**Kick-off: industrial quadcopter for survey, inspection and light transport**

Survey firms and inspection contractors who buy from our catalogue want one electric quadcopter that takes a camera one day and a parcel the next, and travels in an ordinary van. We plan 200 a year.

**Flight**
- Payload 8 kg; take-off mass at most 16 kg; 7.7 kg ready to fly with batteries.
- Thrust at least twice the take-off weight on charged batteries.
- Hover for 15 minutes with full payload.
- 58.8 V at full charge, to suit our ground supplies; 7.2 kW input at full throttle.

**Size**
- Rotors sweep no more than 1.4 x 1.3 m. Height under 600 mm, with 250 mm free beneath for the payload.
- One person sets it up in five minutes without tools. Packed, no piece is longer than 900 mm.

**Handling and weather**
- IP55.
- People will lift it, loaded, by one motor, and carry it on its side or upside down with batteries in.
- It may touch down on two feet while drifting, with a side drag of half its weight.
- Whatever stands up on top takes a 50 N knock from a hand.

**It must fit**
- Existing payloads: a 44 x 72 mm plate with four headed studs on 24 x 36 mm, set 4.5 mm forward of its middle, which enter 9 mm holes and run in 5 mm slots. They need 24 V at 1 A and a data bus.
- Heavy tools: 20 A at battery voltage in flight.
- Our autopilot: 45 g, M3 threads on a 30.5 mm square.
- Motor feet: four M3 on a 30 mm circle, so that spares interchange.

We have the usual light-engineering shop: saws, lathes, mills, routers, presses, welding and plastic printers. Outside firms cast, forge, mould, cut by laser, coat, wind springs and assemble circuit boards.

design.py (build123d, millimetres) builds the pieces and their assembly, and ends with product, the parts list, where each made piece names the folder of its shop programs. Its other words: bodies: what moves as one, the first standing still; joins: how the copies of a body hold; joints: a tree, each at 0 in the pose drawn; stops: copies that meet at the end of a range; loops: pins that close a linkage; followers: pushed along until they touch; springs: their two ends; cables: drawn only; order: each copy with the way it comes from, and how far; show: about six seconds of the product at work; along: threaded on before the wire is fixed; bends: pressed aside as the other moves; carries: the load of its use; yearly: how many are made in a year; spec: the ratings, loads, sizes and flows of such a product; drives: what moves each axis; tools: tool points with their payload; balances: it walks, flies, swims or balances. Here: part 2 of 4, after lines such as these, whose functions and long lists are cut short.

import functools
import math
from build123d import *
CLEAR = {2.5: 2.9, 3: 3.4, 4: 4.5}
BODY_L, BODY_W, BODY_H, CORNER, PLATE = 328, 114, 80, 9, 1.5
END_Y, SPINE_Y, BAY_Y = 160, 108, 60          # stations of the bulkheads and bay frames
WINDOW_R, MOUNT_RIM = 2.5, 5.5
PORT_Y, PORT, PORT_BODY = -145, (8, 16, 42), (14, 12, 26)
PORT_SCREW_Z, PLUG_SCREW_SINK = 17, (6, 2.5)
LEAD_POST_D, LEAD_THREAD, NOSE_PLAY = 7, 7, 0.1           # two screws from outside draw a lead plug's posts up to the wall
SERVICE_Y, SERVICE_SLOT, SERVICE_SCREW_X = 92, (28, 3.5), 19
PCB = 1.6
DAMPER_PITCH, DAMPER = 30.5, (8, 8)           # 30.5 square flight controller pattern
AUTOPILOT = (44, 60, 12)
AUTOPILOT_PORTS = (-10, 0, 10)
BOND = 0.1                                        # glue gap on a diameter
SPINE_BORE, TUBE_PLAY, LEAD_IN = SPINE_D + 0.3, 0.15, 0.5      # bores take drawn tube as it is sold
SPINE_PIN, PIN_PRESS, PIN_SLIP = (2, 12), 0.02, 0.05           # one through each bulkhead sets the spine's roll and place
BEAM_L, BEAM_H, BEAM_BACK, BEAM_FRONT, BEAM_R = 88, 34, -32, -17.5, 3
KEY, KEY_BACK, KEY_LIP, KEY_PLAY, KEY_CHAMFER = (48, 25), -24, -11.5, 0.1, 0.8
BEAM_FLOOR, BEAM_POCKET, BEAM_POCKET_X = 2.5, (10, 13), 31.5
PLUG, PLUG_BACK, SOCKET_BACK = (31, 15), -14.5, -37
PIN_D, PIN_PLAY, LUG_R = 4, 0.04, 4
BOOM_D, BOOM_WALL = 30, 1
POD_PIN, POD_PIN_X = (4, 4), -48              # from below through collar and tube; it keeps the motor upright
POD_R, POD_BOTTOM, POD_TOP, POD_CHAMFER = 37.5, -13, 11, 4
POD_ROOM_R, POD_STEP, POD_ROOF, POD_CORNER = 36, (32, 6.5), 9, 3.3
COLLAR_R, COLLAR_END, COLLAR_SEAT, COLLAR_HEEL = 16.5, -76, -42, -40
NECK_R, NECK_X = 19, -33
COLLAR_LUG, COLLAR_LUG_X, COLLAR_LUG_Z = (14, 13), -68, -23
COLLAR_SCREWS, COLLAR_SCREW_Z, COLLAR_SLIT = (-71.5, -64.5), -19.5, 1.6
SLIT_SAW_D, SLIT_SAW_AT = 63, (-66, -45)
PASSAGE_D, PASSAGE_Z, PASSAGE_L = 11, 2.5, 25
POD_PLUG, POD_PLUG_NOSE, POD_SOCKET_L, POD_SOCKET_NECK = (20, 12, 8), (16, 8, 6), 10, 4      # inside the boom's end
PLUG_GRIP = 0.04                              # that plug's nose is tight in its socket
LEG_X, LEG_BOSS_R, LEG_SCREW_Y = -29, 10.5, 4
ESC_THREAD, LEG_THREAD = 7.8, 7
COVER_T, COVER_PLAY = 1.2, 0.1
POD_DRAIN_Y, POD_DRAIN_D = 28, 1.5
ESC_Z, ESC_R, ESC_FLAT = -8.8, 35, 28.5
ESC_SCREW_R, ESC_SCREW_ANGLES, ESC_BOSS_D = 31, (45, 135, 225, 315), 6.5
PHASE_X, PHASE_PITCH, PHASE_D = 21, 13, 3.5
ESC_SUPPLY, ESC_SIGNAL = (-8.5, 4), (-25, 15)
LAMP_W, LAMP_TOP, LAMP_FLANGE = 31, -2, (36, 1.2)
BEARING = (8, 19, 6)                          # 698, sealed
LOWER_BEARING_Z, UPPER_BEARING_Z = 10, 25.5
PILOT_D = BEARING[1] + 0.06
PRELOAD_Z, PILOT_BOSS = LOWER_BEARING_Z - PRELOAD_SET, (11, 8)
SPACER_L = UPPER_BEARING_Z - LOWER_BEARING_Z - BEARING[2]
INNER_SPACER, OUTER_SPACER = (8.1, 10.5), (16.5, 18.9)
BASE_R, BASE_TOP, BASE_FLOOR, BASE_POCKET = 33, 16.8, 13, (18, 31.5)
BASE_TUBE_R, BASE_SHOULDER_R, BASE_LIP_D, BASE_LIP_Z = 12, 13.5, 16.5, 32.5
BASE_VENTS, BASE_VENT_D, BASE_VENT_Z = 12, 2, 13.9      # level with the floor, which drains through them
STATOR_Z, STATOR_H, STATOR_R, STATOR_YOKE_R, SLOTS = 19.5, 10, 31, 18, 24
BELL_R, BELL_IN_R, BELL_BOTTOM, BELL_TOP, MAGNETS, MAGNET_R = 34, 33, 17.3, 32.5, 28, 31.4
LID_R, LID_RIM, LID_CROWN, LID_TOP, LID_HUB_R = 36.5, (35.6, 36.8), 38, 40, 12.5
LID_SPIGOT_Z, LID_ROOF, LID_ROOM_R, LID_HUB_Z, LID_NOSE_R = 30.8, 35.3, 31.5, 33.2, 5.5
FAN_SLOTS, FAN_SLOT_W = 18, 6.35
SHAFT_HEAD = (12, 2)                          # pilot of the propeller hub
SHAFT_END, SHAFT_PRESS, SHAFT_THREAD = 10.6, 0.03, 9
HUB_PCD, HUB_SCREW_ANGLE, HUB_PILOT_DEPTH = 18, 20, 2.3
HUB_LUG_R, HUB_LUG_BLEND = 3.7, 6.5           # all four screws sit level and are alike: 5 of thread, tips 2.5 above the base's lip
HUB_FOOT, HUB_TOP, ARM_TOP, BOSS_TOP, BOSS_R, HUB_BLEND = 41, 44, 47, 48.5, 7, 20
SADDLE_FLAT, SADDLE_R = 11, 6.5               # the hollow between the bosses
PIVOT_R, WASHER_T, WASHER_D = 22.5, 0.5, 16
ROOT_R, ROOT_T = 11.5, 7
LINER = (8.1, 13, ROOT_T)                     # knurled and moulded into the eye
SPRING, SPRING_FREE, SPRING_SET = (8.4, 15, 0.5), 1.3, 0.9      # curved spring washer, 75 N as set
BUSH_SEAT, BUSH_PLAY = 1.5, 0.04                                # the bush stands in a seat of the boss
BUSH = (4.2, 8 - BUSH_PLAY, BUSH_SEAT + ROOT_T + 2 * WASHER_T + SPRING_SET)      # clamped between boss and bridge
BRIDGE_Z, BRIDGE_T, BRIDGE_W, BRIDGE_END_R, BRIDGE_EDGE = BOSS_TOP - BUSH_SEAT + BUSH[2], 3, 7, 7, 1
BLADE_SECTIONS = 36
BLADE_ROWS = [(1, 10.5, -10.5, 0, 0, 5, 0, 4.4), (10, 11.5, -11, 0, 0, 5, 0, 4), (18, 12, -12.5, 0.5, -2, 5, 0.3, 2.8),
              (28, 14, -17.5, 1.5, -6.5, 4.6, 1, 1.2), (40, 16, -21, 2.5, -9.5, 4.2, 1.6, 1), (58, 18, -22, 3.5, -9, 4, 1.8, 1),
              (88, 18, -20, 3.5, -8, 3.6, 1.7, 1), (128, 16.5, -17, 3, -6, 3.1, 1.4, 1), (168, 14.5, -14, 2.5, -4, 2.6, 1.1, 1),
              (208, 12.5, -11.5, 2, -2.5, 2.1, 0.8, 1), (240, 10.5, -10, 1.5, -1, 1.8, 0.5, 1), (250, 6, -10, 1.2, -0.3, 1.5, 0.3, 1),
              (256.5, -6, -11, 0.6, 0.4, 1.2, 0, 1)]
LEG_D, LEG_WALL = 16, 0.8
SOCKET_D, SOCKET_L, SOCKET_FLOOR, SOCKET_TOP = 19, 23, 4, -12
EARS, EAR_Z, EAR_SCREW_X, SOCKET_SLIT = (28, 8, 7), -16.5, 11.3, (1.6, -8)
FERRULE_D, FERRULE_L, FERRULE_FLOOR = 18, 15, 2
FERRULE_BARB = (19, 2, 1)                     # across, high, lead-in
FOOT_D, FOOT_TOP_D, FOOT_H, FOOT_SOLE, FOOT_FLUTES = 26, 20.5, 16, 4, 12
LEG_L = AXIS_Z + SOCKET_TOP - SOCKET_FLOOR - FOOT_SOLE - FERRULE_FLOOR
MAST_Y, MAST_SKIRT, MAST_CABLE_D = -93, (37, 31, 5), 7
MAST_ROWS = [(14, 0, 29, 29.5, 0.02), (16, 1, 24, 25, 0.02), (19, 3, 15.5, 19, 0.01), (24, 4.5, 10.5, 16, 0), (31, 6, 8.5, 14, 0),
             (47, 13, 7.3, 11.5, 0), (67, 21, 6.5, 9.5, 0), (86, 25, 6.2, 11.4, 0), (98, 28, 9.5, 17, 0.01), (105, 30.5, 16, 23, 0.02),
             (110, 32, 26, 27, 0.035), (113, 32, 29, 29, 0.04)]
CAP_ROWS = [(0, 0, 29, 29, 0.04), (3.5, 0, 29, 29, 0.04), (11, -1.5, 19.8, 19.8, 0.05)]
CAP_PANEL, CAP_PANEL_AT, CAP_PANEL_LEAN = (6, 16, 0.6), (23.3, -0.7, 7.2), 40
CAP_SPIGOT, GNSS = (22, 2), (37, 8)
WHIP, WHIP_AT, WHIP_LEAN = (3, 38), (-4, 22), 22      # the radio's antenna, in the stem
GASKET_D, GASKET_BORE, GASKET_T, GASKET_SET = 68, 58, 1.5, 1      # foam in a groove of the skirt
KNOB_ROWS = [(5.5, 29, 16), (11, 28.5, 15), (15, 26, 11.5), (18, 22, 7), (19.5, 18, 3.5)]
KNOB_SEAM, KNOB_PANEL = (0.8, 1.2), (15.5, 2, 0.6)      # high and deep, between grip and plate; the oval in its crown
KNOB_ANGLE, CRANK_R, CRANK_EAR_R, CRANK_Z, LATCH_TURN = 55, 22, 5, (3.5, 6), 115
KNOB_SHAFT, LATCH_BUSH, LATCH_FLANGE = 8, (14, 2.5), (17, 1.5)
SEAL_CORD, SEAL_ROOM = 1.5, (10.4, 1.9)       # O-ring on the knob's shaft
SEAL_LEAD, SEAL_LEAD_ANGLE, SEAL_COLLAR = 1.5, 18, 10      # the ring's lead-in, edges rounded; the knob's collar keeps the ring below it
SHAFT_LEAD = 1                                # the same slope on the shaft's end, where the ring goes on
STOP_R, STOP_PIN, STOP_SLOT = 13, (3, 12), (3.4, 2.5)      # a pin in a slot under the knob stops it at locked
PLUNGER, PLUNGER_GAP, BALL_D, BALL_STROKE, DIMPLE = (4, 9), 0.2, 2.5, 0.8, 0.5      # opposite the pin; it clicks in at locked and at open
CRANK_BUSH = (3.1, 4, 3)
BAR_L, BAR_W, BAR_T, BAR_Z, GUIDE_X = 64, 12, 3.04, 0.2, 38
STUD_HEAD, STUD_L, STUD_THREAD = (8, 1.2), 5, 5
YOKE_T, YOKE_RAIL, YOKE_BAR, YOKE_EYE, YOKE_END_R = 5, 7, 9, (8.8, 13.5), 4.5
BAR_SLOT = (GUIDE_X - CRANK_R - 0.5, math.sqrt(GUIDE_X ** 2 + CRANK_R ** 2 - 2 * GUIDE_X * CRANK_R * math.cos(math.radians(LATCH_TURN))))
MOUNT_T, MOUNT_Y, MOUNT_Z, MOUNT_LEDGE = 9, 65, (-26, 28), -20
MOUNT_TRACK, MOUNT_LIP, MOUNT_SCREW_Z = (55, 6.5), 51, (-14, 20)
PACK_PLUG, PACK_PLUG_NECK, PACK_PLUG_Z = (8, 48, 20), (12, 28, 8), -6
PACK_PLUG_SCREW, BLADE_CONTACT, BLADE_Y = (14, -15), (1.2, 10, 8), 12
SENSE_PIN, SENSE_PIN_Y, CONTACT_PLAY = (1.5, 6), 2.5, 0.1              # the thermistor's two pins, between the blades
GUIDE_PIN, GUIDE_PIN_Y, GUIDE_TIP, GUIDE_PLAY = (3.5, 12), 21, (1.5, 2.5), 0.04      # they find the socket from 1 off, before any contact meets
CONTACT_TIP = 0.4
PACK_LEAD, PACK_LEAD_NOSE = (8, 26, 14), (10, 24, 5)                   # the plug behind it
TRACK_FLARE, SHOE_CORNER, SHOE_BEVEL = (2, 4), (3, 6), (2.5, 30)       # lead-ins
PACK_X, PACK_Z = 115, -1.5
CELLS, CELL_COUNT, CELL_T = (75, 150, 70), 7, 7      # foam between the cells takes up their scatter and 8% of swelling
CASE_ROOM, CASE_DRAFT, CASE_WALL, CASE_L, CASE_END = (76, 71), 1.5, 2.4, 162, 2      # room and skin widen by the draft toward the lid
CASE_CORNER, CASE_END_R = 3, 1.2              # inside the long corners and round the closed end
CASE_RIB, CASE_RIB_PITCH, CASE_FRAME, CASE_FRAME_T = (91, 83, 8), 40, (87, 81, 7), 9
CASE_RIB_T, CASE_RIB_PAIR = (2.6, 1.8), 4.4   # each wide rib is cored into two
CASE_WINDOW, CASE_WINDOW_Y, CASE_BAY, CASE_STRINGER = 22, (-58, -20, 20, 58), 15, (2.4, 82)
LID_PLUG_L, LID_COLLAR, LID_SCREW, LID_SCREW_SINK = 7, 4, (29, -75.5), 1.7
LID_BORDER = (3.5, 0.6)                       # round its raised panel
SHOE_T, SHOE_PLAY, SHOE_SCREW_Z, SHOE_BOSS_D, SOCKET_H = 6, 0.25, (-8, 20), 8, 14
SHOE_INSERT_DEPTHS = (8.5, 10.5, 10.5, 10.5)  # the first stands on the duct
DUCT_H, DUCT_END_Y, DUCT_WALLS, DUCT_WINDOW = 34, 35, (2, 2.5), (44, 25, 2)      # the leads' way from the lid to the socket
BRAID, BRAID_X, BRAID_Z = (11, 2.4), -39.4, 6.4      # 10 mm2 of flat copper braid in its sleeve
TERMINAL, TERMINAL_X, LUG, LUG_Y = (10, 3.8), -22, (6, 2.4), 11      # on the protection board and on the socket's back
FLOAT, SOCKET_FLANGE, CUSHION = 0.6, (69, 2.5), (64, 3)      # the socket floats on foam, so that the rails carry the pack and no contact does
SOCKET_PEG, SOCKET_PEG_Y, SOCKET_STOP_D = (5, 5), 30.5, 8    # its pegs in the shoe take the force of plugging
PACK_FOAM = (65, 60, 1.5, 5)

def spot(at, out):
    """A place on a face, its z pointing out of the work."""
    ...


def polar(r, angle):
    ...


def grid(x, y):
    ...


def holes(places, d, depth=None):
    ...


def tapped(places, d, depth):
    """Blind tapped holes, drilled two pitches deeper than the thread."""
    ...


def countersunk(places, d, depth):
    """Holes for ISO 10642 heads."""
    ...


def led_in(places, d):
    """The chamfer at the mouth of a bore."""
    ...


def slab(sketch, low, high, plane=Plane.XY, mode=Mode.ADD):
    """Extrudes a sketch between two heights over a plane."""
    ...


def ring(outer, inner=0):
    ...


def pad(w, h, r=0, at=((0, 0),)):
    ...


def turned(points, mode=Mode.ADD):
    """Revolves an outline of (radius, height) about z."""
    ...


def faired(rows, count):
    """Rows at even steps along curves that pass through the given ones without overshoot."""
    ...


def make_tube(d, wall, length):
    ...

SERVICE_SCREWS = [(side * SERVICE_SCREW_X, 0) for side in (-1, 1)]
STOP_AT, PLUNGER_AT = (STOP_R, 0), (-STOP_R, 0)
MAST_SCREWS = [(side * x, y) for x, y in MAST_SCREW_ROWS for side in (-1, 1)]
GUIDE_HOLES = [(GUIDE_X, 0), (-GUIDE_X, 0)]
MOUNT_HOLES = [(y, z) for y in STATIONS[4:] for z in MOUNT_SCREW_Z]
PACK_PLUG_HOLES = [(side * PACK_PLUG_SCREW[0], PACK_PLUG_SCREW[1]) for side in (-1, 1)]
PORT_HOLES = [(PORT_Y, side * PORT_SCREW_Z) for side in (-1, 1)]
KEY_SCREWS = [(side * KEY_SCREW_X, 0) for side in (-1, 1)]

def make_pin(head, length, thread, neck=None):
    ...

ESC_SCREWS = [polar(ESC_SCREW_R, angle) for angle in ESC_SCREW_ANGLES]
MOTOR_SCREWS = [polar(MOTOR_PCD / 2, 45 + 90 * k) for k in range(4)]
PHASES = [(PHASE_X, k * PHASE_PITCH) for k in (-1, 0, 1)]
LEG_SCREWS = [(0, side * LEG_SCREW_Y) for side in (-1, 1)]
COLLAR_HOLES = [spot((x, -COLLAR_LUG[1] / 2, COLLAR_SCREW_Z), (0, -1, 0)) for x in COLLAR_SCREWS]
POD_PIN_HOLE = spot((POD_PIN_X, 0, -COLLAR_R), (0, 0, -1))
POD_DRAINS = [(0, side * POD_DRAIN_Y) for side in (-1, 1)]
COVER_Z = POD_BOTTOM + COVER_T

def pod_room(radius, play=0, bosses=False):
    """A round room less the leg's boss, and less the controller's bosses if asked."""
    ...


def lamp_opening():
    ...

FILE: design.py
@functools.cache
def pod_skin():
    """The drum, and the boom's collar flaring into it."""
    with BuildPart() as collar:
        with BuildSketch():
            with BuildLine():
                Polyline((COLLAR_SEAT, COLLAR_R), (COLLAR_END, COLLAR_R), (COLLAR_END, 0), (LEG_X + 5, 0), (LEG_X + 5, NECK_R), (NECK_X, NECK_R))
                TangentArc((COLLAR_SEAT, COLLAR_R), (NECK_X, NECK_R), tangent=(1, 0))
            make_face()
        revolve(axis=Axis.X)
        turned([(0, POD_TOP), (BASE_R + 2, POD_TOP), (BASE_R + 12, POD_TOP + 10), (0, POD_TOP + 10)], Mode.SUBTRACT)
        slab(pad(-2 * COLLAR_HEEL, 4 * NECK_R), -2 * NECK_R, POD_BOTTOM, mode=Mode.SUBTRACT)
    with BuildPart() as skin:
        turned([(0, POD_BOTTOM), (POD_R, POD_BOTTOM), (POD_R, POD_TOP - POD_CHAMFER), (POD_R - POD_CHAMFER, POD_TOP), (0, POD_TOP)])
        add(collar.part)
        slab(pad(*COLLAR_LUG, 2, [(COLLAR_LUG_X, 0)]), COLLAR_LUG_Z, 0)
    return skin.part


def make_pod():
    with BuildPart() as pod:
        add(pod_skin())
        slab(pod_room(POD_ROOM_R), POD_BOTTOM, ESC_Z + PCB, mode=Mode.SUBTRACT)
        slab(pod_room(POD_ROOM_R, bosses=True), ESC_Z + PCB, POD_STEP[1], mode=Mode.SUBTRACT)
        slab(pod_room(POD_STEP[0], bosses=True), POD_STEP[1], POD_ROOF, mode=Mode.SUBTRACT)
        slab(ring(PILOT_BOSS[0]), PILOT_BOSS[1], POD_ROOF)
        slab(lamp_opening(), POD_BOTTOM, LAMP_TOP, mode=Mode.SUBTRACT)
        holes([spot((COLLAR_END, 0, 0), (-1, 0, 0))], BOOM_D + TUBE_PLAY, COLLAR_SEAT - COLLAR_END)
        led_in([spot((COLLAR_END, 0, 0), (-1, 0, 0))], BOOM_D + TUBE_PLAY)
        holes([POD_PIN_HOLE], *POD_PIN)
        holes([spot((COLLAR_SEAT, 0, PASSAGE_Z), (-1, 0, 0))], PASSAGE_D, PASSAGE_L)
        with BuildSketch(Plane.XZ):
            with Locations((SLIT_SAW_AT[0] - 20, SLIT_SAW_AT[1])):
                SlotCenterToCenter(40, SLIT_SAW_D)
        extrude(amount=COLLAR_SLIT / 2, both=True, mode=Mode.SUBTRACT)
        holes(COLLAR_HOLES, 3, COLLAR_LUG[1])
        holes(COLLAR_HOLES, CLEAR[3], COLLAR_LUG[1] / 2)
        holes([(0, 0, POD_TOP)], PILOT_D, POD_TOP - PRELOAD_Z)      # pilot for the lower bearing
        holes([(0, 0)], BASE_LIP_D)
        holes(MOTOR_SCREWS, CLEAR[3])
        holes(PHASES, PHASE_D)
        tapped([spot((x, y, ESC_Z + PCB), (0, 0, -1)) for x, y in ESC_SCREWS], 2.5, ESC_THREAD)
        holes([spot((LEG_X, 0, POD_BOTTOM), (0, 0, -1))], SOCKET_D + BOND, SOCKET_TOP - POD_BOTTOM)
        tapped([spot((LEG_X, y, SOCKET_TOP), (0, 0, -1)) for _, y in LEG_SCREWS], 3, LEG_THREAD)
    return pod.part


def make_pod_cover():
    """Closes the pod and cools the speed controller."""
    with BuildPart() as cover:
        slab(pod_room(POD_ROOM_R - COVER_PLAY, COVER_PLAY), POD_BOTTOM, COVER_Z)
        with BuildSketch(Plane.XY.offset(COVER_Z)):
            with Locations(*ESC_SCREWS):
                Circle(ESC_BOSS_D / 2)
        extrude(amount=ESC_Z - COVER_Z)
        countersunk([spot((x, y, POD_BOTTOM), (0, 0, -1)) for x, y in ESC_SCREWS], 2.5, 5)
        holes(POD_DRAINS, POD_DRAIN_D)
    return cover.part


def make_lamp_window():
    with BuildPart() as window:
        slab(ring(POD_R, POD_ROOM_R - 0.1) & pad(20, LAMP_W - 0.2, at=[(POD_R, 0)]), POD_BOTTOM, LAMP_TOP)
        slab(ring(POD_ROOM_R - 0.05, POD_ROOM_R - LAMP_FLANGE[1]) & pad(20, LAMP_FLANGE[0], at=[(POD_R, 0)]), COVER_Z, LAMP_TOP)
    return window.part


def make_speed_controller():
    with BuildPart() as board:
        slab(pod_room(ESC_R, 1) - pad(20, 60, at=[(ESC_FLAT + 10, 0)]), 0, PCB)
        holes(ESC_SCREWS, 2.7)
        holes([*PHASES, ESC_SUPPLY, (ESC_SUPPLY[0], -ESC_SUPPLY[1])], 3)      # for 2.5 mm2 wires
    return board.part


# ---- Motors

BEARING_TOP = UPPER_BEARING_Z + BEARING[2]
BASE_OUTSIDE = [(BASE_R - 0.4, POD_TOP), (BASE_R, POD_TOP + 0.4), (BASE_R, BASE_TOP), (BASE_SHOULDER_R, BASE_TOP), (BASE_SHOULDER_R, STATOR_Z),
                (BASE_TUBE_R - 0.02, STATOR_Z), (BASE_TUBE_R - 0.02, BASE_LIP_Z - 0.5), (BASE_TUBE_R - 0.5, BASE_LIP_Z)]
BASE_INSIDE = [(BEARING[1] / 2 + 0.4, POD_TOP), (BEARING[1] / 2, POD_TOP + 0.4), (BEARING[1] / 2, BEARING_TOP), (BASE_LIP_D / 2, BEARING_TOP),
               (BASE_LIP_D / 2, BASE_LIP_Z)]
BASE_VENT_HOLES = [spot((*polar(BASE_R, angle), BASE_VENT_Z), (*polar(1, angle), 0)) for angle in range(15, 360, 360 // BASE_VENTS)]
LID_UNDERSIDE = [(LID_NOSE_R, BEARING_TOP), (LID_NOSE_R, LID_HUB_Z), (LID_HUB_R, LID_HUB_Z), (LID_HUB_R, LID_ROOF), (LID_ROOM_R, LID_ROOF),
                 (LID_ROOM_R, LID_SPIGOT_Z)]
LID_SKIRT = [(BELL_IN_R - 0.3, LID_SPIGOT_Z), (BELL_IN_R - 0.02, LID_SPIGOT_Z + 0.3), (BELL_IN_R - 0.02, BELL_TOP), (BELL_R, BELL_TOP), (LID_R, LID_RIM[0])]
LID_DOME = [(LID_R, LID_RIM[1] - 0.4), (LID_R - 0.4, LID_RIM[1]), (LID_HUB_R + 2, LID_CROWN), (LID_HUB_R, LID_TOP)]
HUB_SCREWS = [polar(HUB_PCD / 2, HUB_SCREW_ANGLE + 90 * k) for k in range(4)]
JOURNAL_R, SHAFT_SEAT_R = BEARING[0] / 2, (BEARING[0] + SHAFT_PRESS) / 2
SHAFT_OUTSIDE = [(JOURNAL_R - 0.4, SHAFT_END), (JOURNAL_R, SHAFT_END + 0.4), (JOURNAL_R, BEARING_TOP), (SHAFT_SEAT_R, BEARING_TOP + 0.5),
                 (SHAFT_SEAT_R, LID_TOP), (SHAFT_HEAD[0] / 2 - 0.02, LID_TOP), (SHAFT_HEAD[0] / 2 - 0.02, LID_TOP + SHAFT_HEAD[1] - 0.4),
                 (SHAFT_HEAD[0] / 2 - 0.4, LID_TOP + SHAFT_HEAD[1])]


def make_motor_base():
    with BuildPart() as base:
        turned(BASE_OUTSIDE + BASE_INSIDE[::-1])
        slab(ring(*BASE_POCKET[::-1]), BASE_FLOOR, BASE_TOP, mode=Mode.SUBTRACT)
        holes(MOTOR_SCREWS, 3)
        holes(PHASES, PHASE_D)
        holes(BASE_VENT_HOLES, BASE_VENT_D, 2.5)
    return base.part


def make_motor_lid():
    """The bell's top; the slots in its skirt fan air out of the windings."""
    with BuildPart() as lid:
        turned([(JOURNAL_R, BEARING_TOP), *LID_UNDERSIDE, *LID_SKIRT, *LID_DOME, (JOURNAL_R, LID_TOP)])
        with BuildSketch(Plane.XY.offset(LID_SPIGOT_Z)):
            with PolarLocations(BELL_R, FAN_SLOTS):
                Rectangle(10, FAN_SLOT_W)
        extrude(amount=LID_ROOF - LID_SPIGOT_Z, mode=Mode.SUBTRACT)
        holes(HUB_SCREWS, 3)
    return lid.part


def make_motor_shaft():
    with BuildPart() as shaft:
        turned([(0, SHAFT_END), *SHAFT_OUTSIDE, (0, LID_TOP + SHAFT_HEAD[1])])
        tapped([spot((0, 0, SHAFT_END), (0, 0, -1))], 4, SHAFT_THREAD)
    return shaft.part


def make_bush(bore, outside, length):
    return make_tube(outside, (outside - bore) / 2, length)


def make_inner_spacer():
    return make_bush(*INNER_SPACER, SPACER_L)


def make_outer_spacer():
    return make_bush(*OUTER_SPACER, SPACER_L)


def make_stator():
    with BuildSketch() as core:
        add(ring(STATOR_R, STATOR_R - 1))
        with PolarLocations(STATOR_R, SLOTS, 180 / SLOTS):
            Rectangle(4, 1.6, mode=Mode.SUBTRACT)
        with PolarLocations((STATOR_YOKE_R + STATOR_R) / 2 - 0.5, SLOTS):
            Rectangle(STATOR_R - STATOR_YOKE_R, 2.6)
        add(ring(STATOR_YOKE_R, BASE_TUBE_R))
    with BuildPart() as coil:
        with BuildSketch():
            Polygon((19, -2.2), (29.5, -3.4), (29.5, 3.4), (19, 2.2), align=None)
        extrude(amount=STATOR_H / 2 + 2.5, both=True)
        chamfer([e for e in coil.edges() if 10 < e.length < 11], 1.5)
    with BuildPart() as stator:
        slab(core.sketch, STATOR_Z, STATOR_Z + STATOR_H)
        with Locations((0, 0, STATOR_Z + STATOR_H / 2)), PolarLocations(0, SLOTS):
            add(coil.part)
    return stator.part


def make_magnet_ring():
    with BuildSketch() as magnets:
        add(ring(BELL_IN_R, MAGNET_R))
        with PolarLocations(MAGNET_R, MAGNETS):
            Rectangle(5, 1.2, mode=Mode.SUBTRACT)
    with BuildPart() as bell:
        slab(ring(BELL_R, BELL_IN_R), BELL_BOTTOM, BELL_TOP)
        slab(magnets.sketch, STATOR_Z, STATOR_Z + STATOR_H)
    return bell.part


# ---- Propellers

PIVOTS = [(PIVOT_R, 0), (-PIVOT_R, 0)]


def hub_arms():
    with BuildSketch() as arms:
        SlotCenterToCenter(2 * PIVOT_R, 2 * BOSS_R)
    return arms.sketch


def hub_beam():
    """The arms, with a lug for each of the two screws that stand beside them."""
    with BuildSketch() as beam:
        add(hub_arms())
        with Locations(*HUB_SCREWS[1::2]):
            Circle(HUB_LUG_R)
        fillet(beam.vertices().filter_by(lambda v: abs(v.X) < HUB_PCD / 2 and abs(abs(v.Y) - BOSS_R) < 0.01), HUB_LUG_BLEND)
    return beam.sketch


def make_propeller_hub():
    """Its arms are one beam, which runs over the disc at full depth and width."""
    with BuildSketch() as plate:
        Circle(LID_HUB_R + 0.5)
        add(hub_arms())
        fillet(plate.vertices().filter_by(lambda v: 1 < abs(v.X) < LID_HUB_R and abs(v.Y) > 1), HUB_BLEND)
    with BuildSketch() as saddle:
        with Locations((0, ARM_TOP + SADDLE_R)):
            SlotCenterToCenter(2 * SADDLE_FLAT, 2 * SADDLE_R)
    with BuildPart() as hub:
        slab(ring(LID_HUB_R), LID_TOP, HUB_FOOT)
        slab(plate.sketch, HUB_FOOT, HUB_TOP)
        slab(hub_beam(), HUB_TOP, BOSS_TOP)
        slab(saddle.sketch, -PIVOT_R, PIVOT_R, Plane.XZ, Mode.SUBTRACT)
        holes([spot((0, 0, LID_TOP), (0, 0, -1))], SHAFT_HEAD[0], HUB_PILOT_DEPTH)
        holes(HUB_SCREWS, CLEAR[3])
        holes(PIVOTS, 4)
        holes([(x, y, BOSS_TOP) for x, y in PIVOTS], BUSH[1] + BUSH_PLAY, BUSH_SEAT)
    return hub.part


def make_hub_bridge():
    """Holds the blades down and steadies the two pivots; its S leaves the hub's screws free."""
    with BuildSketch() as outline:
        for side in (-1, 1):
            SlotArc(CenterArc((side * PIVOT_R / 2, 0), PIVOT_R / 2, 90 - 90 * side, 180, mode=Mode.PRIVATE), BRIDGE_W)
        with Locations(*PIVOTS):
            Circle(BRIDGE_END_R)
        fillet(outline.vertices().filter_by(lambda v: abs(math.dist((abs(v.X), v.Y), PIVOTS[0]) - BRIDGE_END_R) < 0.01 and v.X * v.Y > 1), 2.5)
    with BuildPart() as bridge:
        slab(outline.sketch, 0, BRIDGE_T)
        fillet(bridge.edges().group_by(Axis.Z)[-1], BRIDGE_EDGE)
        countersunk([(x, y, BRIDGE_T) for x, y in PIVOTS], 4, BRIDGE_T)
    return bridge.part


def make_pivot_bush():
    return make_bush(*BUSH)


def blade_point(row, hand, u, side):
    """A point of the aerofoil, u from the leading edge (0) to the trailing edge (1); side 1 above, -1 below, 0 on the camber line."""
    x, lead, trail, lead_z, trail_z, thickness, camber, land = row
    swell = 2.6 * math.sqrt(u) * (1 - u)
    return Vector(x, hand * (lead + (trail - lead) * u), lead_z + (trail_z - lead_z) * u + 4 * camber * u * (1 - u) + side * (land + (thickness - land) * swell) / 2)


def blade_section(row, hand):
    steps = [(k / 8) ** 1.7 for k in range(9)]
    above, below = ([blade_point(row, hand, u, side) for u in steps] for side in (1, -1))
    curves = [Edge.make_spline(points, parameters=list(range(9))) for points in (above, below[::-1])]
    return Wire([curves[0], Edge.make_line(above[-1], below[-1]), curves[1], Edge.make_line(below[0], above[0])])

@functools.cache
def make_blade(hand):
    """Pivot at the origin; hand 1 turns anticlockwise seen from above. Blades are weighed and paired to 0.05 g."""
    with BuildPart() as blade:
        add(Solid.make_loft([blade_section(row, hand) for row in faired(BLADE_ROWS, BLADE_SECTIONS)]))
        turned([(0, -ROOT_T / 2), (ROOT_R - 0.6, -ROOT_T / 2), (ROOT_R, -1), (ROOT_R, 1), (ROOT_R - 0.6, ROOT_T / 2), (0, ROOT_T / 2)])
        holes([(0, 0)], LINER[1])
    return blade.part


def make_blade_liner():
    with BuildPart() as liner:
        slab(ring(LINER[1] / 2, LINER[0] / 2), -ROOT_T / 2, ROOT_T / 2)
    return liner.part


def make_anticlockwise_blade():
    return make_blade(1)


def make_clockwise_blade():
    return make_blade(-1)


# ---- Legs

EAR_HOLES = [spot((side * EAR_SCREW_X, EARS[1] / 2, EAR_Z), (0, 1, 0)) for side in (-1, 1)]
FERRULE_OUTSIDE = [(FERRULE_BARB[0] / 2 - FERRULE_BARB[2], 0), (FERRULE_BARB[0] / 2, FERRULE_BARB[2]), (FERRULE_BARB[0] / 2, FERRULE_BARB[1]),
                   (FERRULE_D / 2, FERRULE_BARB[1]), (FERRULE_D / 2, FERRULE_L)]


def make_leg_socket():
    with BuildPart() as socket:
        slab(ring(SOCKET_D / 2), -SOCKET_L, 0)
        slab(pad(*EARS[:2], 1), EAR_Z - EARS[2] / 2, EAR_Z + EARS[2] / 2)
        holes([spot((0, 0, -SOCKET_L), (0, 0, -1))], LEG_D + TUBE_PLAY, SOCKET_L - SOCKET_FLOOR)
        led_in([spot((0, 0, -SOCKET_L), (0, 0, -1))], LEG_D + TUBE_PLAY)
        holes(LEG_SCREWS, CLEAR[3])
        slab(pad(2 * EARS[0], SOCKET_SLIT[0]), -SOCKET_L, SOCKET_SLIT[1], mode=Mode.SUBTRACT)
        holes(EAR_HOLES, 2.5, EARS[1])
        holes(EAR_HOLES, CLEAR[2.5], EARS[1] / 2)
    return socket.part


def make_leg():
    return make_tube(LEG_D, LEG_WALL, LEG_L)


def make_leg_ferrule():
    with BuildPart() as ferrule:
        turned([(0, 0), *FERRULE_OUTSIDE, (0, FERRULE_L)])
        holes([(0, 0, FERRULE_L)], LEG_D + TUBE_PLAY, FERRULE_L - FERRULE_FLOOR)
    return ferrule.part


def make_foot():
    lean = math.degrees(math.atan((FOOT_D - FOOT_TOP_D) / 2 / FOOT_H))
    with BuildPart() as foot:
        turned([(0, 0), (FOOT_D / 2, 0), (FOOT_TOP_D / 2, FOOT_H), (0, FOOT_H)])
        with PolarLocations(FOOT_D / 2 + 1.1, FOOT_FLUTES, 15), Locations(Rot(0, -lean, 0)):
            Cylinder(1.5, 3 * FOOT_H, mode=Mode.SUBTRACT)
        holes([(0, 0, FOOT_H)], FERRULE_D - 0.3, FOOT_H - FOOT_SOLE)
    return foot.part


# ---- Mast

HEAD_Z, HEAD_Y = MAST_ROWS[-1][:2]
WHIP_PLACE = Pos(0, *WHIP_AT) * Rot(-WHIP_LEAN, 0, 0)


def mast_section(z, lean, half_x, half_y, hexagon):
    """An ellipse that swells into a rounded hexagon."""
    points = []
    for angle in range(0, 360, 10):
        x, y = polar(1 - hexagon * math.cos(math.radians(6 * angle)), angle)
        points.append(Vector(half_x * x, lean + half_y * y, z))
    return Wire([Edge.make_spline(points, periodic=True, parameters=list(range(37)))])


def make_mast():
    rows = faired(MAST_ROWS, 30)
    with BuildPart() as mast:
        add(Solid.make_loft([mast_section(*row) for row in rows]))
        add(Solid.make_loft([mast_section(z, 0, MAST_SKIRT[1] - 1, MAST_SKIRT[1] - 0.5, 0.02) for z in (MAST_SKIRT[2] - 1, MAST_ROWS[0][0])], ruled=True))
        turned([(0, 0), (MAST_SKIRT[0], 0), (MAST_SKIRT[0], 1), MAST_SKIRT[1:], (0, MAST_SKIRT[2])])
        slab(Pos(0, HEAD_Y) * ring(CAP_SPIGOT[0], GNSS[0] / 2 + 0.3), HEAD_Z, HEAD_Z + CAP_SPIGOT[1])
        way = [(-1, 0, 17), (10, 0, 17), (24, 4.5, 4.5), *((z, lean, MAST_CABLE_D / 2) for z, lean, *_ in MAST_ROWS[4:9]), (HEAD_Z + 1, HEAD_Y, 15)]
        add(Solid.make_loft([Wire.make_circle(r, Plane((0, lean, z))) for z, lean, r in way], ruled=True), mode=Mode.SUBTRACT)
        slab(ring(GASKET_D / 2 + 0.6, GASKET_BORE / 2 - 0.6), 0, GASKET_SET, mode=Mode.SUBTRACT)
        holes([spot((x, y, 0), (0, 0, -1)) for x, y in MAST_SCREWS], 4, 8)
        slab(ring(WHIP[0] / 2 + 0.15), -WHIP_AT[1], WHIP[1], Plane(WHIP_PLACE), Mode.SUBTRACT)
    return mast.part


def make_mast_cap():
    with BuildPart() as cap:
        add(Solid.make_loft([mast_section(*row) for row in CAP_ROWS], ruled=True))
        turned([(0, 0), (CAP_SPIGOT[0] + 0.2, 0), (CAP_SPIGOT[0] + 0.2, CAP_SPIGOT[1] + 1), (GNSS[0] / 2 + 0.3, GNSS[1] - 1.5),
                (GNSS[0] / 2 - 2, GNSS[1] + 0.7), (0, GNSS[1] + 0.7)], Mode.SUBTRACT)
        slab(pad(*CAP_PANEL[:2], 1.5), -CAP_PANEL[2], 2, Plane(Pos(CAP_PANEL_AT) * Rot(0, CAP_PANEL_LEAN, 0)), Mode.SUBTRACT)
    return cap.part


def make_mast_gasket():
    with BuildPart() as gasket:
        slab(ring(GASKET_D / 2, GASKET_BORE / 2), 0, GASKET_T)
    return gasket.part


# ---- Pack latch

CRANKS = [(CRANK_R, 0), (-CRANK_R, 0)]
BUSH_END = -PLATE - LATCH_FLANGE[1]
KNOB_END = BUSH_END - WASHER_T - SPRING_SET
YOKE_HOLES = grid(2 * GUIDE_X, 2 * BAY_Y)
LATCH_BUSH_OUTSIDE = [(LATCH_FLANGE[0] / 2, BUSH_END), (LATCH_FLANGE[0] / 2, -PLATE), (LATCH_BUSH[0] / 2, -PLATE),
                      (LATCH_BUSH[0] / 2, LATCH_BUSH[1] - 0.3), (LATCH_BUSH[0] / 2 - 0.3, LATCH_BUSH[1])]
LATCH_BORE = KNOB_SHAFT + 0.3
SEAL_SLOPE = math.tan(math.radians(SEAL_LEAD_ANGLE))
SEAL_TOP = LATCH_BUSH[1] - SEAL_LEAD
SEAL_FLOOR = SEAL_TOP - SEAL_ROOM[1]
SEAL_SEAT = [(SEAL_ROOM[0] / 2 + SEAL_LEAD * SEAL_SLOPE, LATCH_BUSH[1]), (SEAL_ROOM[0] / 2, SEAL_TOP), (SEAL_ROOM[0] / 2, SEAL_FLOOR)]
BALL_Z = CRANK_Z[0] + DIMPLE - BALL_D / 2
PLUNGER_TOP = CRANK_Z[0] - PLUNGER_GAP - BALL_Z
BALL_RISE = BALL_STROKE - PLUNGER_GAP - DIMPLE      # what the ball has left, as it sits in a dimple


def make_latch_knob():
    slack = math.degrees((STOP_SLOT[0] - STOP_PIN[0]) / 2 / STOP_R)
    with BuildSketch() as slot:
        SlotArc(CenterArc((0, 0), STOP_R, -slack, -LATCH_TURN, mode=Mode.PRIVATE), STOP_SLOT[0])
    with BuildSketch() as seam:
        Circle(2 * CRANK_R)
        Ellipse(*(size - KNOB_SEAM[1] for size in KNOB_ROWS[0][1:]), rotation=KNOB_ANGLE, mode=Mode.SUBTRACT)
    with BuildPart() as knob:
        for z, length, width in KNOB_ROWS:
            with BuildSketch(Plane.XY.offset(z)):
                Ellipse(length, width, rotation=KNOB_ANGLE)
        loft()
        with BuildSketch(Plane.XY.offset(CRANK_Z[0])):
            Ellipse(KNOB_ROWS[0][1] + 0.5, KNOB_ROWS[0][2] + 1, rotation=KNOB_ANGLE)
            SlotCenterToCenter(2 * CRANK_R, 2 * CRANK_EAR_R)
        extrude(amount=CRANK_Z[1] - CRANK_Z[0])
        slab(seam.sketch, CRANK_Z[1], CRANK_Z[1] + KNOB_SEAM[0], mode=Mode.SUBTRACT)
        with BuildSketch(Plane.XY.offset(KNOB_ROWS[-1][0])):
            Ellipse(*KNOB_PANEL[:2], rotation=KNOB_ANGLE)
        extrude(amount=-KNOB_PANEL[2], mode=Mode.SUBTRACT)
        slab(ring(LATCH_BUSH[0] / 2), LATCH_BUSH[1], CRANK_Z[0])
        slab(ring(SEAL_COLLAR / 2), SEAL_TOP, LATCH_BUSH[1])
        turned([(0, KNOB_END), (KNOB_SHAFT / 2 - SHAFT_LEAD * SEAL_SLOPE, KNOB_END), (KNOB_SHAFT / 2, KNOB_END + SHAFT_LEAD),
                (KNOB_SHAFT / 2, SEAL_TOP), (0, SEAL_TOP)])
        slab(slot.sketch, CRANK_Z[0], CRANK_Z[0] + STOP_SLOT[1], mode=Mode.SUBTRACT)
        with Locations(*((*polar(STOP_R, 180 - turn), BALL_Z) for turn in (0, LATCH_TURN))):
            Sphere(BALL_D / 2 + 0.02, mode=Mode.SUBTRACT)
        holes(CRANKS, CRANK_BUSH[1] + 0.3)
        holes([spot((0, 0, KNOB_END), (0, 0, -1))], 4, 8)
    return knob.part


def make_latch_bush():
    with BuildPart() as bush:
        turned([(LATCH_BORE / 2, BUSH_END), *LATCH_BUSH_OUTSIDE, *SEAL_SEAT, (LATCH_BORE / 2, SEAL_FLOOR)])
    return bush.part


def make_latch_bar():
    """Its crank screw is at the origin; the slot runs on the guide stud and ends the knob's turn at open."""
    with BuildPart() as bar:
        with BuildSketch():
            with Locations(((BAR_L - CRANK_EAR_R) / 2, 0)):
                RectangleRounded(BAR_L + CRANK_EAR_R, BAR_W, 3)
            with Locations((sum(BAR_SLOT) / 2 - 0.05, 0)):
                SlotCenterToCenter(BAR_SLOT[1] - BAR_SLOT[0] - 0.1, PIN_D + 0.2, mode=Mode.SUBTRACT)
        extrude(amount=BAR_T)
        holes([(0, 0)], 3)
    return bar.part


def make_latch_yoke():
    """Lies under the top cover, and takes the packs' lift from the guide studs to the bay frames."""
    with BuildSketch() as outline:
        with Locations(*GUIDE_HOLES):
            Rectangle(YOKE_RAIL, 2 * BAY_Y)
        Rectangle(2 * GUIDE_X, YOKE_BAR)
        Circle(YOKE_EYE[1])
        with Locations(*YOKE_HOLES):
            Circle(YOKE_END_R)
        fillet(outline.vertices().filter_by(lambda v: abs(v.Y) < BAY_Y - 1 and min(abs(v.Y), abs(abs(v.X) - GUIDE_X)) > 1), WINDOW_R)
        Circle(YOKE_EYE[0], mode=Mode.SUBTRACT)
    with BuildPart() as yoke:
        slab(outline.sketch, 0, YOKE_T)
        countersunk([(x, y, YOKE_T) for x, y in YOKE_HOLES], 3, YOKE_T)
        holes(GUIDE_HOLES, 3)
        holes([STOP_AT], STOP_PIN[0] - PIN_PRESS)
        holes([PLUNGER_AT], PLUNGER[0])
    return yoke.part


def make_guide_stud():
    return make_pin(STUD_HEAD, STUD_L, STUD_THREAD)


# ---- Packs and their mounts

PACK_INNER = BODY_W / 2 - PACK_X              # the fuselage's wall, seen from the pack's middle
SKIN = [size + 2 * (CASE_DRAFT + CASE_WALL) for size in CASE_ROOM]      # at the lid
SOCKET_Z = MOUNT_LEDGE + PACK_PLUG[2] + 0.2 - PACK_Z
CASE_FRONT, CASE_FLOOR = CASE_END - CASE_L / 2, CASE_L / 2 - CASE_END
CELL_Y = CASE_FRONT + LID_PLUG_L
DUCT_X = -CASE_FRAME[0] / 2
FLANGE_X = DUCT_X - CUSHION[1]
SOCKET_PEGS = [(side * SOCKET_PEG_Y, SOCKET_Z + SOCKET_H / 2) for side in (-1, 1)]
SHOE_X, SHOE_SCREWS = PACK_INNER + SHOE_PLAY, [(side * CASE_RIB_PITCH, z) for side in (-1, 1) for z in SHOE_SCREW_Z]
SHOE_BOSS_L = -CASE_ROOM[0] / 2 - CASE_WALL - SHOE_X - SHOE_T
SHOE_BOSSES = [spot((SHOE_X + SHOE_T, y, z), (-1, 0, 0)) for y, z in SHOE_SCREWS]
LID_SCREWS = [spot((a * LID_SCREW[0], LID_SCREW[1], b * CASE_FRAME[1] / 2), (0, 0, b)) for a, b in grid(2, 2)]
ALONG_PACK = Plane((0, 0, 0), x_dir=(-1, 0, 0), z_dir=(0, 1, 0))


def make_pack_mount():
    """Drawn lying on the wall: two lipped rails and the ledge that the pack lands on."""
    with BuildSketch() as mouth:
        with Locations((0, MOUNT_Z[1] - TRACK_FLARE[1])):
            Polygon((-MOUNT_TRACK[0], 0), (MOUNT_TRACK[0], 0), (MOUNT_TRACK[0] + TRACK_FLARE[0], TRACK_FLARE[1]),
                    (-MOUNT_TRACK[0] - TRACK_FLARE[0], TRACK_FLARE[1]), align=None)
    with BuildPart() as mount:
        slab(pad(2 * MOUNT_Y, MOUNT_Z[1] - MOUNT_Z[0], 2, [(0, sum(MOUNT_Z) / 2)]), 0, MOUNT_T)
        slab(pad(2 * MOUNT_TRACK[0], 80, 2.5, [(0, MOUNT_LEDGE + 40)]), 0, MOUNT_TRACK[1], mode=Mode.SUBTRACT)
        slab(mouth.sketch, 0, MOUNT_TRACK[1], mode=Mode.SUBTRACT)
        slab(pad(2 * MOUNT_LIP, 80, 2.5, [(0, MOUNT_LEDGE + 40)]), 0, MOUNT_T, mode=Mode.SUBTRACT)
        countersunk([(x, y, MOUNT_T) for x, y in MOUNT_HOLES], 3, MOUNT_T)
    return mount.part


def taper(*stations):
    """A ruled body along the pack through (y, sketch) stations."""
    add(Solid.make_loft([(ALONG_PACK.offset(y) * sketch).wire() for y, sketch in stations], ruled=True))


def case_section(y, wall=0):
    """The room at y, grown by wall. Skin and room have the same draft and the same centres at the corners, so the wall is even."""
    grown = wall + CASE_DRAFT * (CASE_FLOOR - y) / (CASE_FLOOR - CASE_FRONT)
    return pad(CASE_ROOM[0] + 2 * grown, CASE_ROOM[1] + 2 * grown, CASE_CORNER + grown)


def duct_section(y):
    draft = CASE_DRAFT * (y - CASE_FRONT) / (CASE_FLOOR - CASE_FRONT)
    reach = -DUCT_X - DUCT_WALLS[0] - draft
    return pad(reach, DUCT_H - 2 * (DUCT_WALLS[1] + draft), CASE_END_R, [(reach / 2, 0)])


def case_room():
    with BuildPart() as room:
        taper(*((y, case_section(y)) for y in (CASE_FRONT, CASE_FLOOR)))
        fillet(room.edges().group_by(Axis.Y)[-1], CASE_END_R)
        taper(*((y, duct_section(y)) for y in (CASE_FRONT, DUCT_END_Y)))
    return room.part


def make_pack_case():
    """+x points away from the fuselage; the lid closes the -y end. The leads lie in a duct of the inner side."""
    back, rib, frame, (stringer_w, stringer_h) = CASE_L / 2, pad(*CASE_RIB), pad(*CASE_FRAME), CASE_STRINGER
    foot, top = CASE_RIB_T[0] / 2, CASE_RIB_T[1] / 2
    root = lambda y: (y, case_section(y, CASE_WALL - 0.2))
    stringers = [k * 2 * CASE_BAY for k in (-1, 0, 1)]
    bays = [(side * CASE_BAY, y) for side in (-1, 1) for y in CASE_WINDOW_Y]
    with BuildPart() as case:
        taper(*((y, case_section(y, CASE_WALL)) for y in (CASE_FRONT, back)))
        ribs = [(k * CASE_RIB_PITCH + side * CASE_RIB_PAIR / 2, rib) for k in (-1, 0, 1) for side in (-1, 1)]
        for y, crest in [*ribs, (back - CASE_FRAME_T + foot, frame)]:
            taper(root(y - foot), (y - top, crest), (y + top, crest), root(y + foot))
        taper((CASE_FRONT, frame), (CASE_FRAME_T - back, frame), root(CASE_FRAME_T - back + foot - top))
        taper(root(back - foot - top), (back - 2 * top, frame), (back, frame))
        slab(pad(stringer_w, stringer_h, 1, [(x, 0) for x in stringers]), CASE_FRAME_T - back - 1, back - 1, ALONG_PACK)
        slab(pad(-DUCT_X, stringer_w, 1, [(DUCT_X / 2, z) for z in stringers]), CASE_FRAME_T - back - 1, back - 1, ALONG_PACK)
        slab(pad(-DUCT_X, DUCT_H, 1, [(-DUCT_X / 2, 0)]), CASE_FRAME_T - back - 1, CASE_RIB_PITCH - CASE_RIB_PAIR / 2, ALONG_PACK)
        with Locations(*SHOE_BOSSES):
            Cone(SHOE_BOSS_D / 2 + 0.3, SHOE_BOSS_D / 2, SHOE_BOSS_L, align=(Align.CENTER, Align.CENTER, Align.MAX))
        add(case_room(), mode=Mode.SUBTRACT)
        slab(pad(CASE_WINDOW, CASE_WINDOW, 1.5, bays), -CASE_RIB[1], CASE_RIB[1], mode=Mode.SUBTRACT)
        slab(pad(CASE_WINDOW, CASE_WINDOW, 1.5, [bay[::-1] for bay in bays]), 0, CASE_RIB[0], Plane.YZ, Mode.SUBTRACT)
        slab(pad(*DUCT_WINDOW), DUCT_X, -CELLS[0] / 2, Plane.YZ, Mode.SUBTRACT)
        slab(pad(CUSHION[0], DUCT_H + 2 * FLOAT), FLANGE_X, DUCT_X, Plane.YZ, Mode.SUBTRACT)      # the cushion's seat, through the middle ribs
        for boss, depth in zip(SHOE_BOSSES, SHOE_INSERT_DEPTHS):
            holes([boss], 4, depth)
        holes(LID_SCREWS, 2.5, 6)
        holes(LID_SCREWS, 4.6, LID_SCREW_SINK)
    return case.part


def make_socket_cushion():
    """Soft foam with adhesive on both faces. It centres the socket, and gives with under 10 N over the rails' play."""
    with BuildPart() as foam:
        slab(pad(CUSHION[0], DUCT_H, DUCT_WINDOW[2]) - pad(*DUCT_WINDOW), 0, CUSHION[1])
    return foam.part


def make_pack_shoe():
    """Drawn lying like the mount; it slides down behind the mount's lips, and its bevels find them from 2.5 mm off."""
    low, high, half = MOUNT_LEDGE - PACK_Z, MOUNT_Z[1] - PACK_Z, MOUNT_TRACK[0] - SHOE_PLAY
    with BuildSketch() as outline:
        Polygon((SHOE_CORNER[0] - half, low), (half - SHOE_CORNER[0], low), (half, low + SHOE_CORNER[1]), (half, high), (-half, high),
                (-half, low + SHOE_CORNER[1]), align=None)
        fillet(outline.vertices().group_by(Axis.Y)[-1], 3)
        add(pad(PACK_PLUG[1] + 3, 2 * (SOCKET_Z + SOCKET_H + 1.5 - low), 3, [(0, low)]), mode=Mode.SUBTRACT)
    with BuildSketch() as bevel:
        with Locations(Pos(low, SHOE_T - SHOE_BEVEL[0]) * Rot(0, 0, SHOE_BEVEL[1])):
            Rectangle(20, 5, align=(Align.CENTER, Align.MIN))
    with BuildPart() as shoe:
        slab(outline.sketch, 0, SHOE_T)
        slab(bevel.sketch, -half, half, Plane.YZ, Mode.SUBTRACT)
        countersunk([spot((y, z, 0), (0, 0, -1)) for y, z in SHOE_SCREWS], 3, SHOE_T)
        holes(SOCKET_PEGS, SOCKET_PEG[0] + 2 * FLOAT)
    return shoe.part


def make_pack_lid():
    front, (border, step) = -CASE_L / 2, LID_BORDER
    with BuildPart() as lid:
        slab(pad(*CASE_FRAME), front + step, CASE_FRONT, ALONG_PACK)
        fillet(lid.edges().group_by(Axis.Y)[0], 0.8)
        slab(pad(CASE_FRAME[0] - 2 * border, CASE_FRAME[1] - 2 * border, CASE_FRAME[2] - border), front, front + step, ALONG_PACK)
        slab(case_section(CASE_FRONT, -0.25), CASE_FRONT, CELL_Y + LID_COLLAR, ALONG_PACK)
        with BuildSketch() as room:
            Rectangle(CELLS[0] - 2, CELLS[2] - 2)
            with Locations(*grid(2 * LID_SCREW[0], CELLS[2])):
                Rectangle(7, 18, mode=Mode.SUBTRACT)
        slab(room.sketch, CASE_FRONT, CELL_Y, ALONG_PACK, Mode.SUBTRACT)
        slab(case_section(CASE_FLOOR), CELL_Y, CELL_Y + LID_COLLAR, ALONG_PACK, Mode.SUBTRACT)
        slab(duct_section(CASE_FRONT), CASE_FRONT, CELL_Y + LID_COLLAR, ALONG_PACK, Mode.SUBTRACT)
        holes(LID_SCREWS, 1.7, 12.5)
    return lid.part


def make_pack_pad():
    with BuildPart() as foam:
        slab(pad(*PACK_FOAM[:2], PACK_FOAM[3]), 0, PACK_FOAM[2])
    return foam.part


# ---- Bought parts

def make_screw(d, length, head):
    """head: "cap" ISO 4762, "button" ISO 7380, "sunk" ISO 10642 or "pan" for a tapping screw."""
    r = d / 2
    shank = [(0, -length), (r - 0.12 * d, -length), (r, 0.12 * d - length)]
    top = {"cap": [(r, 0), (0.9 * d, 0), (0.9 * d, 0.9 * d), (0.82 * d, d), (0, d)],
           "button": [(r, 0), (0.95 * d, 0), (0.95 * d, 0.1 * d), (0.8 * d, 0.3 * d), (0.4 * d, 0.55 * d), (0, 0.55 * d)],
           "sunk": [(r, -0.62 * d), (1.12 * d, 0), (0, 0)],
           "pan": [(r, 0), (0.95 * d, 0), (0.95 * d, 0.48 * d), (0.62 * d, 0.83 * d), (0, 0.83 * d)]}[head]
    with BuildPart() as screw:
        turned(shank + top)
        with BuildSketch(Plane.XY.offset(top[-1][1])):
            RegularPolygon(0.36 * d, 6)
        extrude(amount=-0.35 * d, mode=Mode.SUBTRACT)
    return screw.part


def make_lock_nut():
    with BuildPart() as nut:
        with BuildSketch():
            RegularPolygon(2.75, 6, major_radius=False)
        extrude(amount=2.4)
        turned([(0, 2.4), (2.6, 2.4), (2.2, 4), (0, 4)])
        holes([(0, 0)], 3)
    return nut.part


def make_insert():
    with BuildPart() as insert:
        slab(ring(2, 1.5), -6, 0)
    return insert.part


def make_dowel(d, length):
    with BuildPart() as dowel:
        turned([(0, 0), (0.4 * d, 0), (d / 2, 0.1 * d), (d / 2, length - 0.1 * d), (0.4 * d, length), (0, length)])
    return dowel.part


def make_spring_pin(d, length):
    with BuildPart() as pin:
        slab(ring(d / 2, 0.3 * d), -length, 0)
        slab(pad(0.1 * d, d, at=[(0, d / 2)]), -length, 0, mode=Mode.SUBTRACT)
    return pin.part


def make_o_ring(bore, cord):
    with BuildPart() as seal:
        Torus((bore + cord) / 2, cord / 2)
    return seal.part


def make_plunger():
    """Its ball's centre is the origin."""
    with BuildSketch(Plane.XZ) as way:
        with Locations((0, BALL_RISE - BALL_STROKE / 2)):
            SlotCenterToCenter(BALL_STROKE, BALL_D + 0.02, rotation=90)
        split(bisect_by=Plane.YZ)
    with BuildPart() as plunger:
        slab(ring(PLUNGER[0] / 2), PLUNGER_TOP - PLUNGER[1], PLUNGER_TOP)
        revolve(way.sketch, Axis.Z, mode=Mode.SUBTRACT)
    return plunger.part


def make_ball():
    with BuildPart() as ball:
        Sphere(BALL_D / 2)
    return ball.part


def make_hex_spacer(length):
    with BuildPart() as spacer:
        with BuildSketch():
            RegularPolygon(2.75, 6, major_radius=False)
        extrude(amount=length)
        slab(ring(1.5), -6, 0)
        holes([(0, 0, length)], 3, 5)
    return spacer.part


def make_damper():
    with BuildPart() as damper:
        r, h = DAMPER[0] / 2, DAMPER[1]
        turned([(0, -6), (1.5, -6), (1.5, 0), (r, 0), (r, 1), (r - 1.5, h / 2), (r, h - 1), (r, h), (1.5, h), (1.5, h + 4), (0, h + 4)])
    return damper.part


def make_spring_washer(bore, outside, t, free):
    rise = free - t
    r = outside ** 2 / 8 / rise + rise / 2
    with BuildPart() as washer:
        slab(Pos(0, rise - r) * ring(r + t, r), -outside, outside, Plane.XZ)
        slab(ring(outside / 2, bore / 2), 0, 2 * free, mode=Mode.INTERSECT)
    return washer.part


def make_disc(d, thickness):
    with BuildPart() as disc:
        slab(ring(d / 2), 0, thickness)
    return disc.part


def make_box(size, r=2):
    with BuildPart() as box:
        slab(pad(*size[:2], r), 0, size[2])
    return box.part


def make_autopilot():
    with BuildPart() as autopilot:
        add(make_box(AUTOPILOT, 4))
        chamfer(autopilot.edges().group_by(Axis.Z)[-1], 1.5)
        holes([spot((x, y, 0), (0, 0, -1)) for x, y in grid(DAMPER_PITCH, DAMPER_PITCH)], 3, 5)
        slab(pad(8, 6, at=[(x, side * AUTOPILOT[1] / 2) for x in AUTOPILOT_PORTS for side in (-1, 1)]), 4, 8)      # JST GH sockets
    return autopilot.part


def make_gnss():
    with BuildPart() as gnss:
        turned([(0, 0), (GNSS[0] / 2, 0), (GNSS[0] / 2, GNSS[1] - 2.5), (GNSS[0] / 2 - 2.5, GNSS[1]), (0, GNSS[1])])
    return gnss.part


def make_panel_socket(d, depth):
    """Flush with a cover, its flange inside (+z)."""
    with BuildPart() as socket:
        turned([(0, -PLATE), (d / 2, -PLATE), (d / 2, 0), (d / 2 + 2, 0), (d / 2 + 2, 1.5), (d / 2, 1.5), (d / 2, depth), (0, depth)])
        holes([spot((0, 0, -PLATE), (0, 0, -1))], 0.65 * d, depth / 2)
    return socket.part


def make_service_socket():
    with BuildPart() as socket:
        slab(pad(SERVICE_SLOT[0] - BOND, SERVICE_SLOT[1] - BOND, 1.6), -PLATE, 0)
        slab(pad(2 * SERVICE_SCREW_X + 6, SERVICE_SLOT[1] + 4, 1), 0, 5)
        holes(SERVICE_SCREWS, 2.5)
        slab(pad(SERVICE_SLOT[0] - 3, SERVICE_SLOT[1] - 1.5), -PLATE, 3, mode=Mode.SUBTRACT)
    return socket.part


PLUG_PINS = [((side * 10, 0), 4.5) for side in (-1, 1)] + [((x, y), 1) for x in (-3, 0, 3) for y in (-2, 2)]


def make_boom_plug():
    with BuildPart() as plug:
        slab(pad(*PLUG, 3), KEY_BACK, PLUG_BACK)
        for at, d in PLUG_PINS:
            slab(Pos(at) * ring(d / 2), KEY_BACK - 6, KEY_BACK)
    return plug.part


def make_boom_socket():
    floor = BEAM_BACK + BEAM_FLOOR
    with BuildPart() as socket:
        slab(pad(*PLUG, 3), SOCKET_BACK, KEY_BACK - 0.2)
        slab(pad(KEY[0] - 1, KEY[1] - 8, 3), floor, floor + 1.5)
        holes(KEY_SCREWS, CLEAR[2.5])
        for at, d in PLUG_PINS:
            holes([(*at, KEY_BACK)], d, 7)
    return socket.part


POD_PLUG_FACE = Plane((COLLAR_SEAT - POD_SOCKET_L, 0, PASSAGE_Z), x_dir=(0, 1, 0), z_dir=(1, 0, 0))


def plug_nose(width, height):
    return pad(width + PLUG_GRIP, height + PLUG_GRIP, 2 + PLUG_GRIP / 2)


def make_pod_socket():
    """Its neck stands in the pod's passage."""
    with BuildPart() as socket:
        slab(pad(*POD_PLUG[:2], 3), 0, POD_SOCKET_L, POD_PLUG_FACE)
        slab(ring((PASSAGE_D - BOND) / 2), POD_SOCKET_L, POD_SOCKET_L + POD_SOCKET_NECK, POD_PLUG_FACE)
        slab(pad(*POD_PLUG_NOSE[:2], 2), 0, POD_PLUG_NOSE[2], POD_PLUG_FACE, Mode.SUBTRACT)
    return socket.part


def make_pod_plug():
    with BuildPart() as plug:
        slab(pad(*POD_PLUG[:2], 3), -POD_PLUG[2], 0, POD_PLUG_FACE)
        slab(plug_nose(*POD_PLUG_NOSE[:2]), 0, POD_PLUG_NOSE[2], POD_PLUG_FACE)
    return plug.part


PORT_POSTS = [(0, z) for _, z in PORT_HOLES]
PACK_POSTS = [(y, z - PACK_PLUG_Z) for y, z in PACK_PLUG_HOLES]
PORT_POST_L, PACK_POST_L = PORT_BODY[0] - PLATE, PACK_PLUG_NECK[0] - PLATE


def make_lead_plug(size, nose, posts, reach):
    """An angled plug on a pigtail. Its nose points along +x, and so do two posts with threaded inserts, which reach the wall."""
    with BuildSketch() as back:
        RectangleRounded(*size[1:], 2)
        SlotCenterPoint((Vector(posts[0]) + Vector(posts[1])) / 2, posts[1], LEAD_POST_D + 1)
    with BuildPart() as plug:
        slab(back.sketch, -size[0], 0, Plane.YZ)
        slab(pad(nose[1] - NOSE_PLAY, nose[2] - NOSE_PLAY, 2), 0, nose[0], Plane.YZ)
        chamfer(plug.edges().group_by(Axis.X)[-1], LEAD_IN)
        for post in posts:
            slab(Pos(post) * ring(LEAD_POST_D / 2), 0, reach, Plane.YZ)
        holes([spot((reach, y, z), (1, 0, 0)) for y, z in posts], 3, LEAD_THREAD)
    return plug.part

def screw_seats(places, depth):
    """Sunk holes for the two screws that pass a wall socket and the wall."""
    holes(places, CLEAR[3], depth)
    holes(places, *PLUG_SCREW_SINK)


PACK_BLADES, SENSE_PINS, GUIDE_PINS = ([(PACK_PLUG[0] / 2, side * y) for side in (-1, 1)] for y in (BLADE_Y, SENSE_PIN_Y, GUIDE_PIN_Y))
PACK_LEAD_X = -PACK_PLUG_NECK[0]


def make_pack_plug():
    """Stands on the mount's ledge; x counts from the wall."""
    top, (guide_d, guide_l) = MOUNT_LEDGE + PACK_PLUG[2], GUIDE_PIN
    with BuildPart() as guide:
        turned([(0, 0), (guide_d / 2, 0), (guide_d / 2, guide_l - GUIDE_TIP[1]), (GUIDE_TIP[0] / 2, guide_l), (0, guide_l)])
    with BuildPart() as plug:
        slab(pad(*PACK_PLUG[:2], at=[(PACK_PLUG[0] / 2, 0)]), MOUNT_LEDGE, top)
        for at in SENSE_PINS:
            slab(Pos(at) * ring(SENSE_PIN[0] / 2), top, top + SENSE_PIN[1])
        chamfer(plug.edges().group_by(Axis.Z)[-1], CONTACT_TIP)
        slab(pad(*BLADE_CONTACT[:2], at=PACK_BLADES), top, top + BLADE_CONTACT[2])
        chamfer(plug.edges().group_by(Axis.Z)[-1], CONTACT_TIP)
        with Locations(*((x, y, top) for x, y in GUIDE_PINS)):
            add(guide.part)
        slab(pad(*PACK_PLUG_NECK[1:], 2, [(0, PACK_PLUG_Z)]), PACK_LEAD_X, 0, Plane.YZ)
        slab(pad(*PACK_LEAD_NOSE[1:], 2, [(0, PACK_PLUG_Z)]), PACK_LEAD_X, PACK_LEAD_X + PACK_LEAD_NOSE[0], Plane.YZ, Mode.SUBTRACT)
        screw_seats([spot((PACK_PLUG[0], y, z), (1, 0, 0)) for y, z in PACK_PLUG_HOLES], PACK_PLUG[0])
    return plug.part


def make_pack_socket():
    """Its flange lies on the cushion, and is captive behind the shoe."""
    near, face, stop = PACK_INNER + 1, FLANGE_X - SOCKET_FLANGE[1], SHOE_X + SHOE_T + FLOAT
    with BuildPart() as socket:
        slab(pad(SOCKET_FLANGE[0], DUCT_H, 2), face, FLANGE_X, Plane.YZ)
        slab(pad(PACK_PLUG[1], SOCKET_H, at=[(0, SOCKET_Z + SOCKET_H / 2)]), near, face, Plane.YZ)
        for peg in SOCKET_PEGS:
            slab(Pos(peg) * ring(SOCKET_STOP_D / 2 - 0.1), stop, face, Plane.YZ)
            slab(Pos(peg) * ring(SOCKET_PEG[0] / 2), stop - SOCKET_PEG[1], stop, Plane.YZ)
        slab(pad(LUG[0], 2 * BRAID_Z + BRAID[0], at=[(LUG_Y, 0)]), FLANGE_X, FLANGE_X + LUG[1], Plane.YZ)
        slab(Pos(PACK_INNER, 0) * pad(BLADE_CONTACT[0] + CONTACT_PLAY, BLADE_CONTACT[1] + 0.6, at=PACK_BLADES), SOCKET_Z, SOCKET_Z + BLADE_CONTACT[2] + 1,
             mode=Mode.SUBTRACT)
        for pins, (d, length), play in ((SENSE_PINS, SENSE_PIN, CONTACT_PLAY), (GUIDE_PINS, GUIDE_PIN, GUIDE_PLAY)):
            holes([spot((PACK_INNER + x, y, SOCKET_Z), (0, 0, -1)) for x, y in pins], d + play, length + 1)
    return socket.part
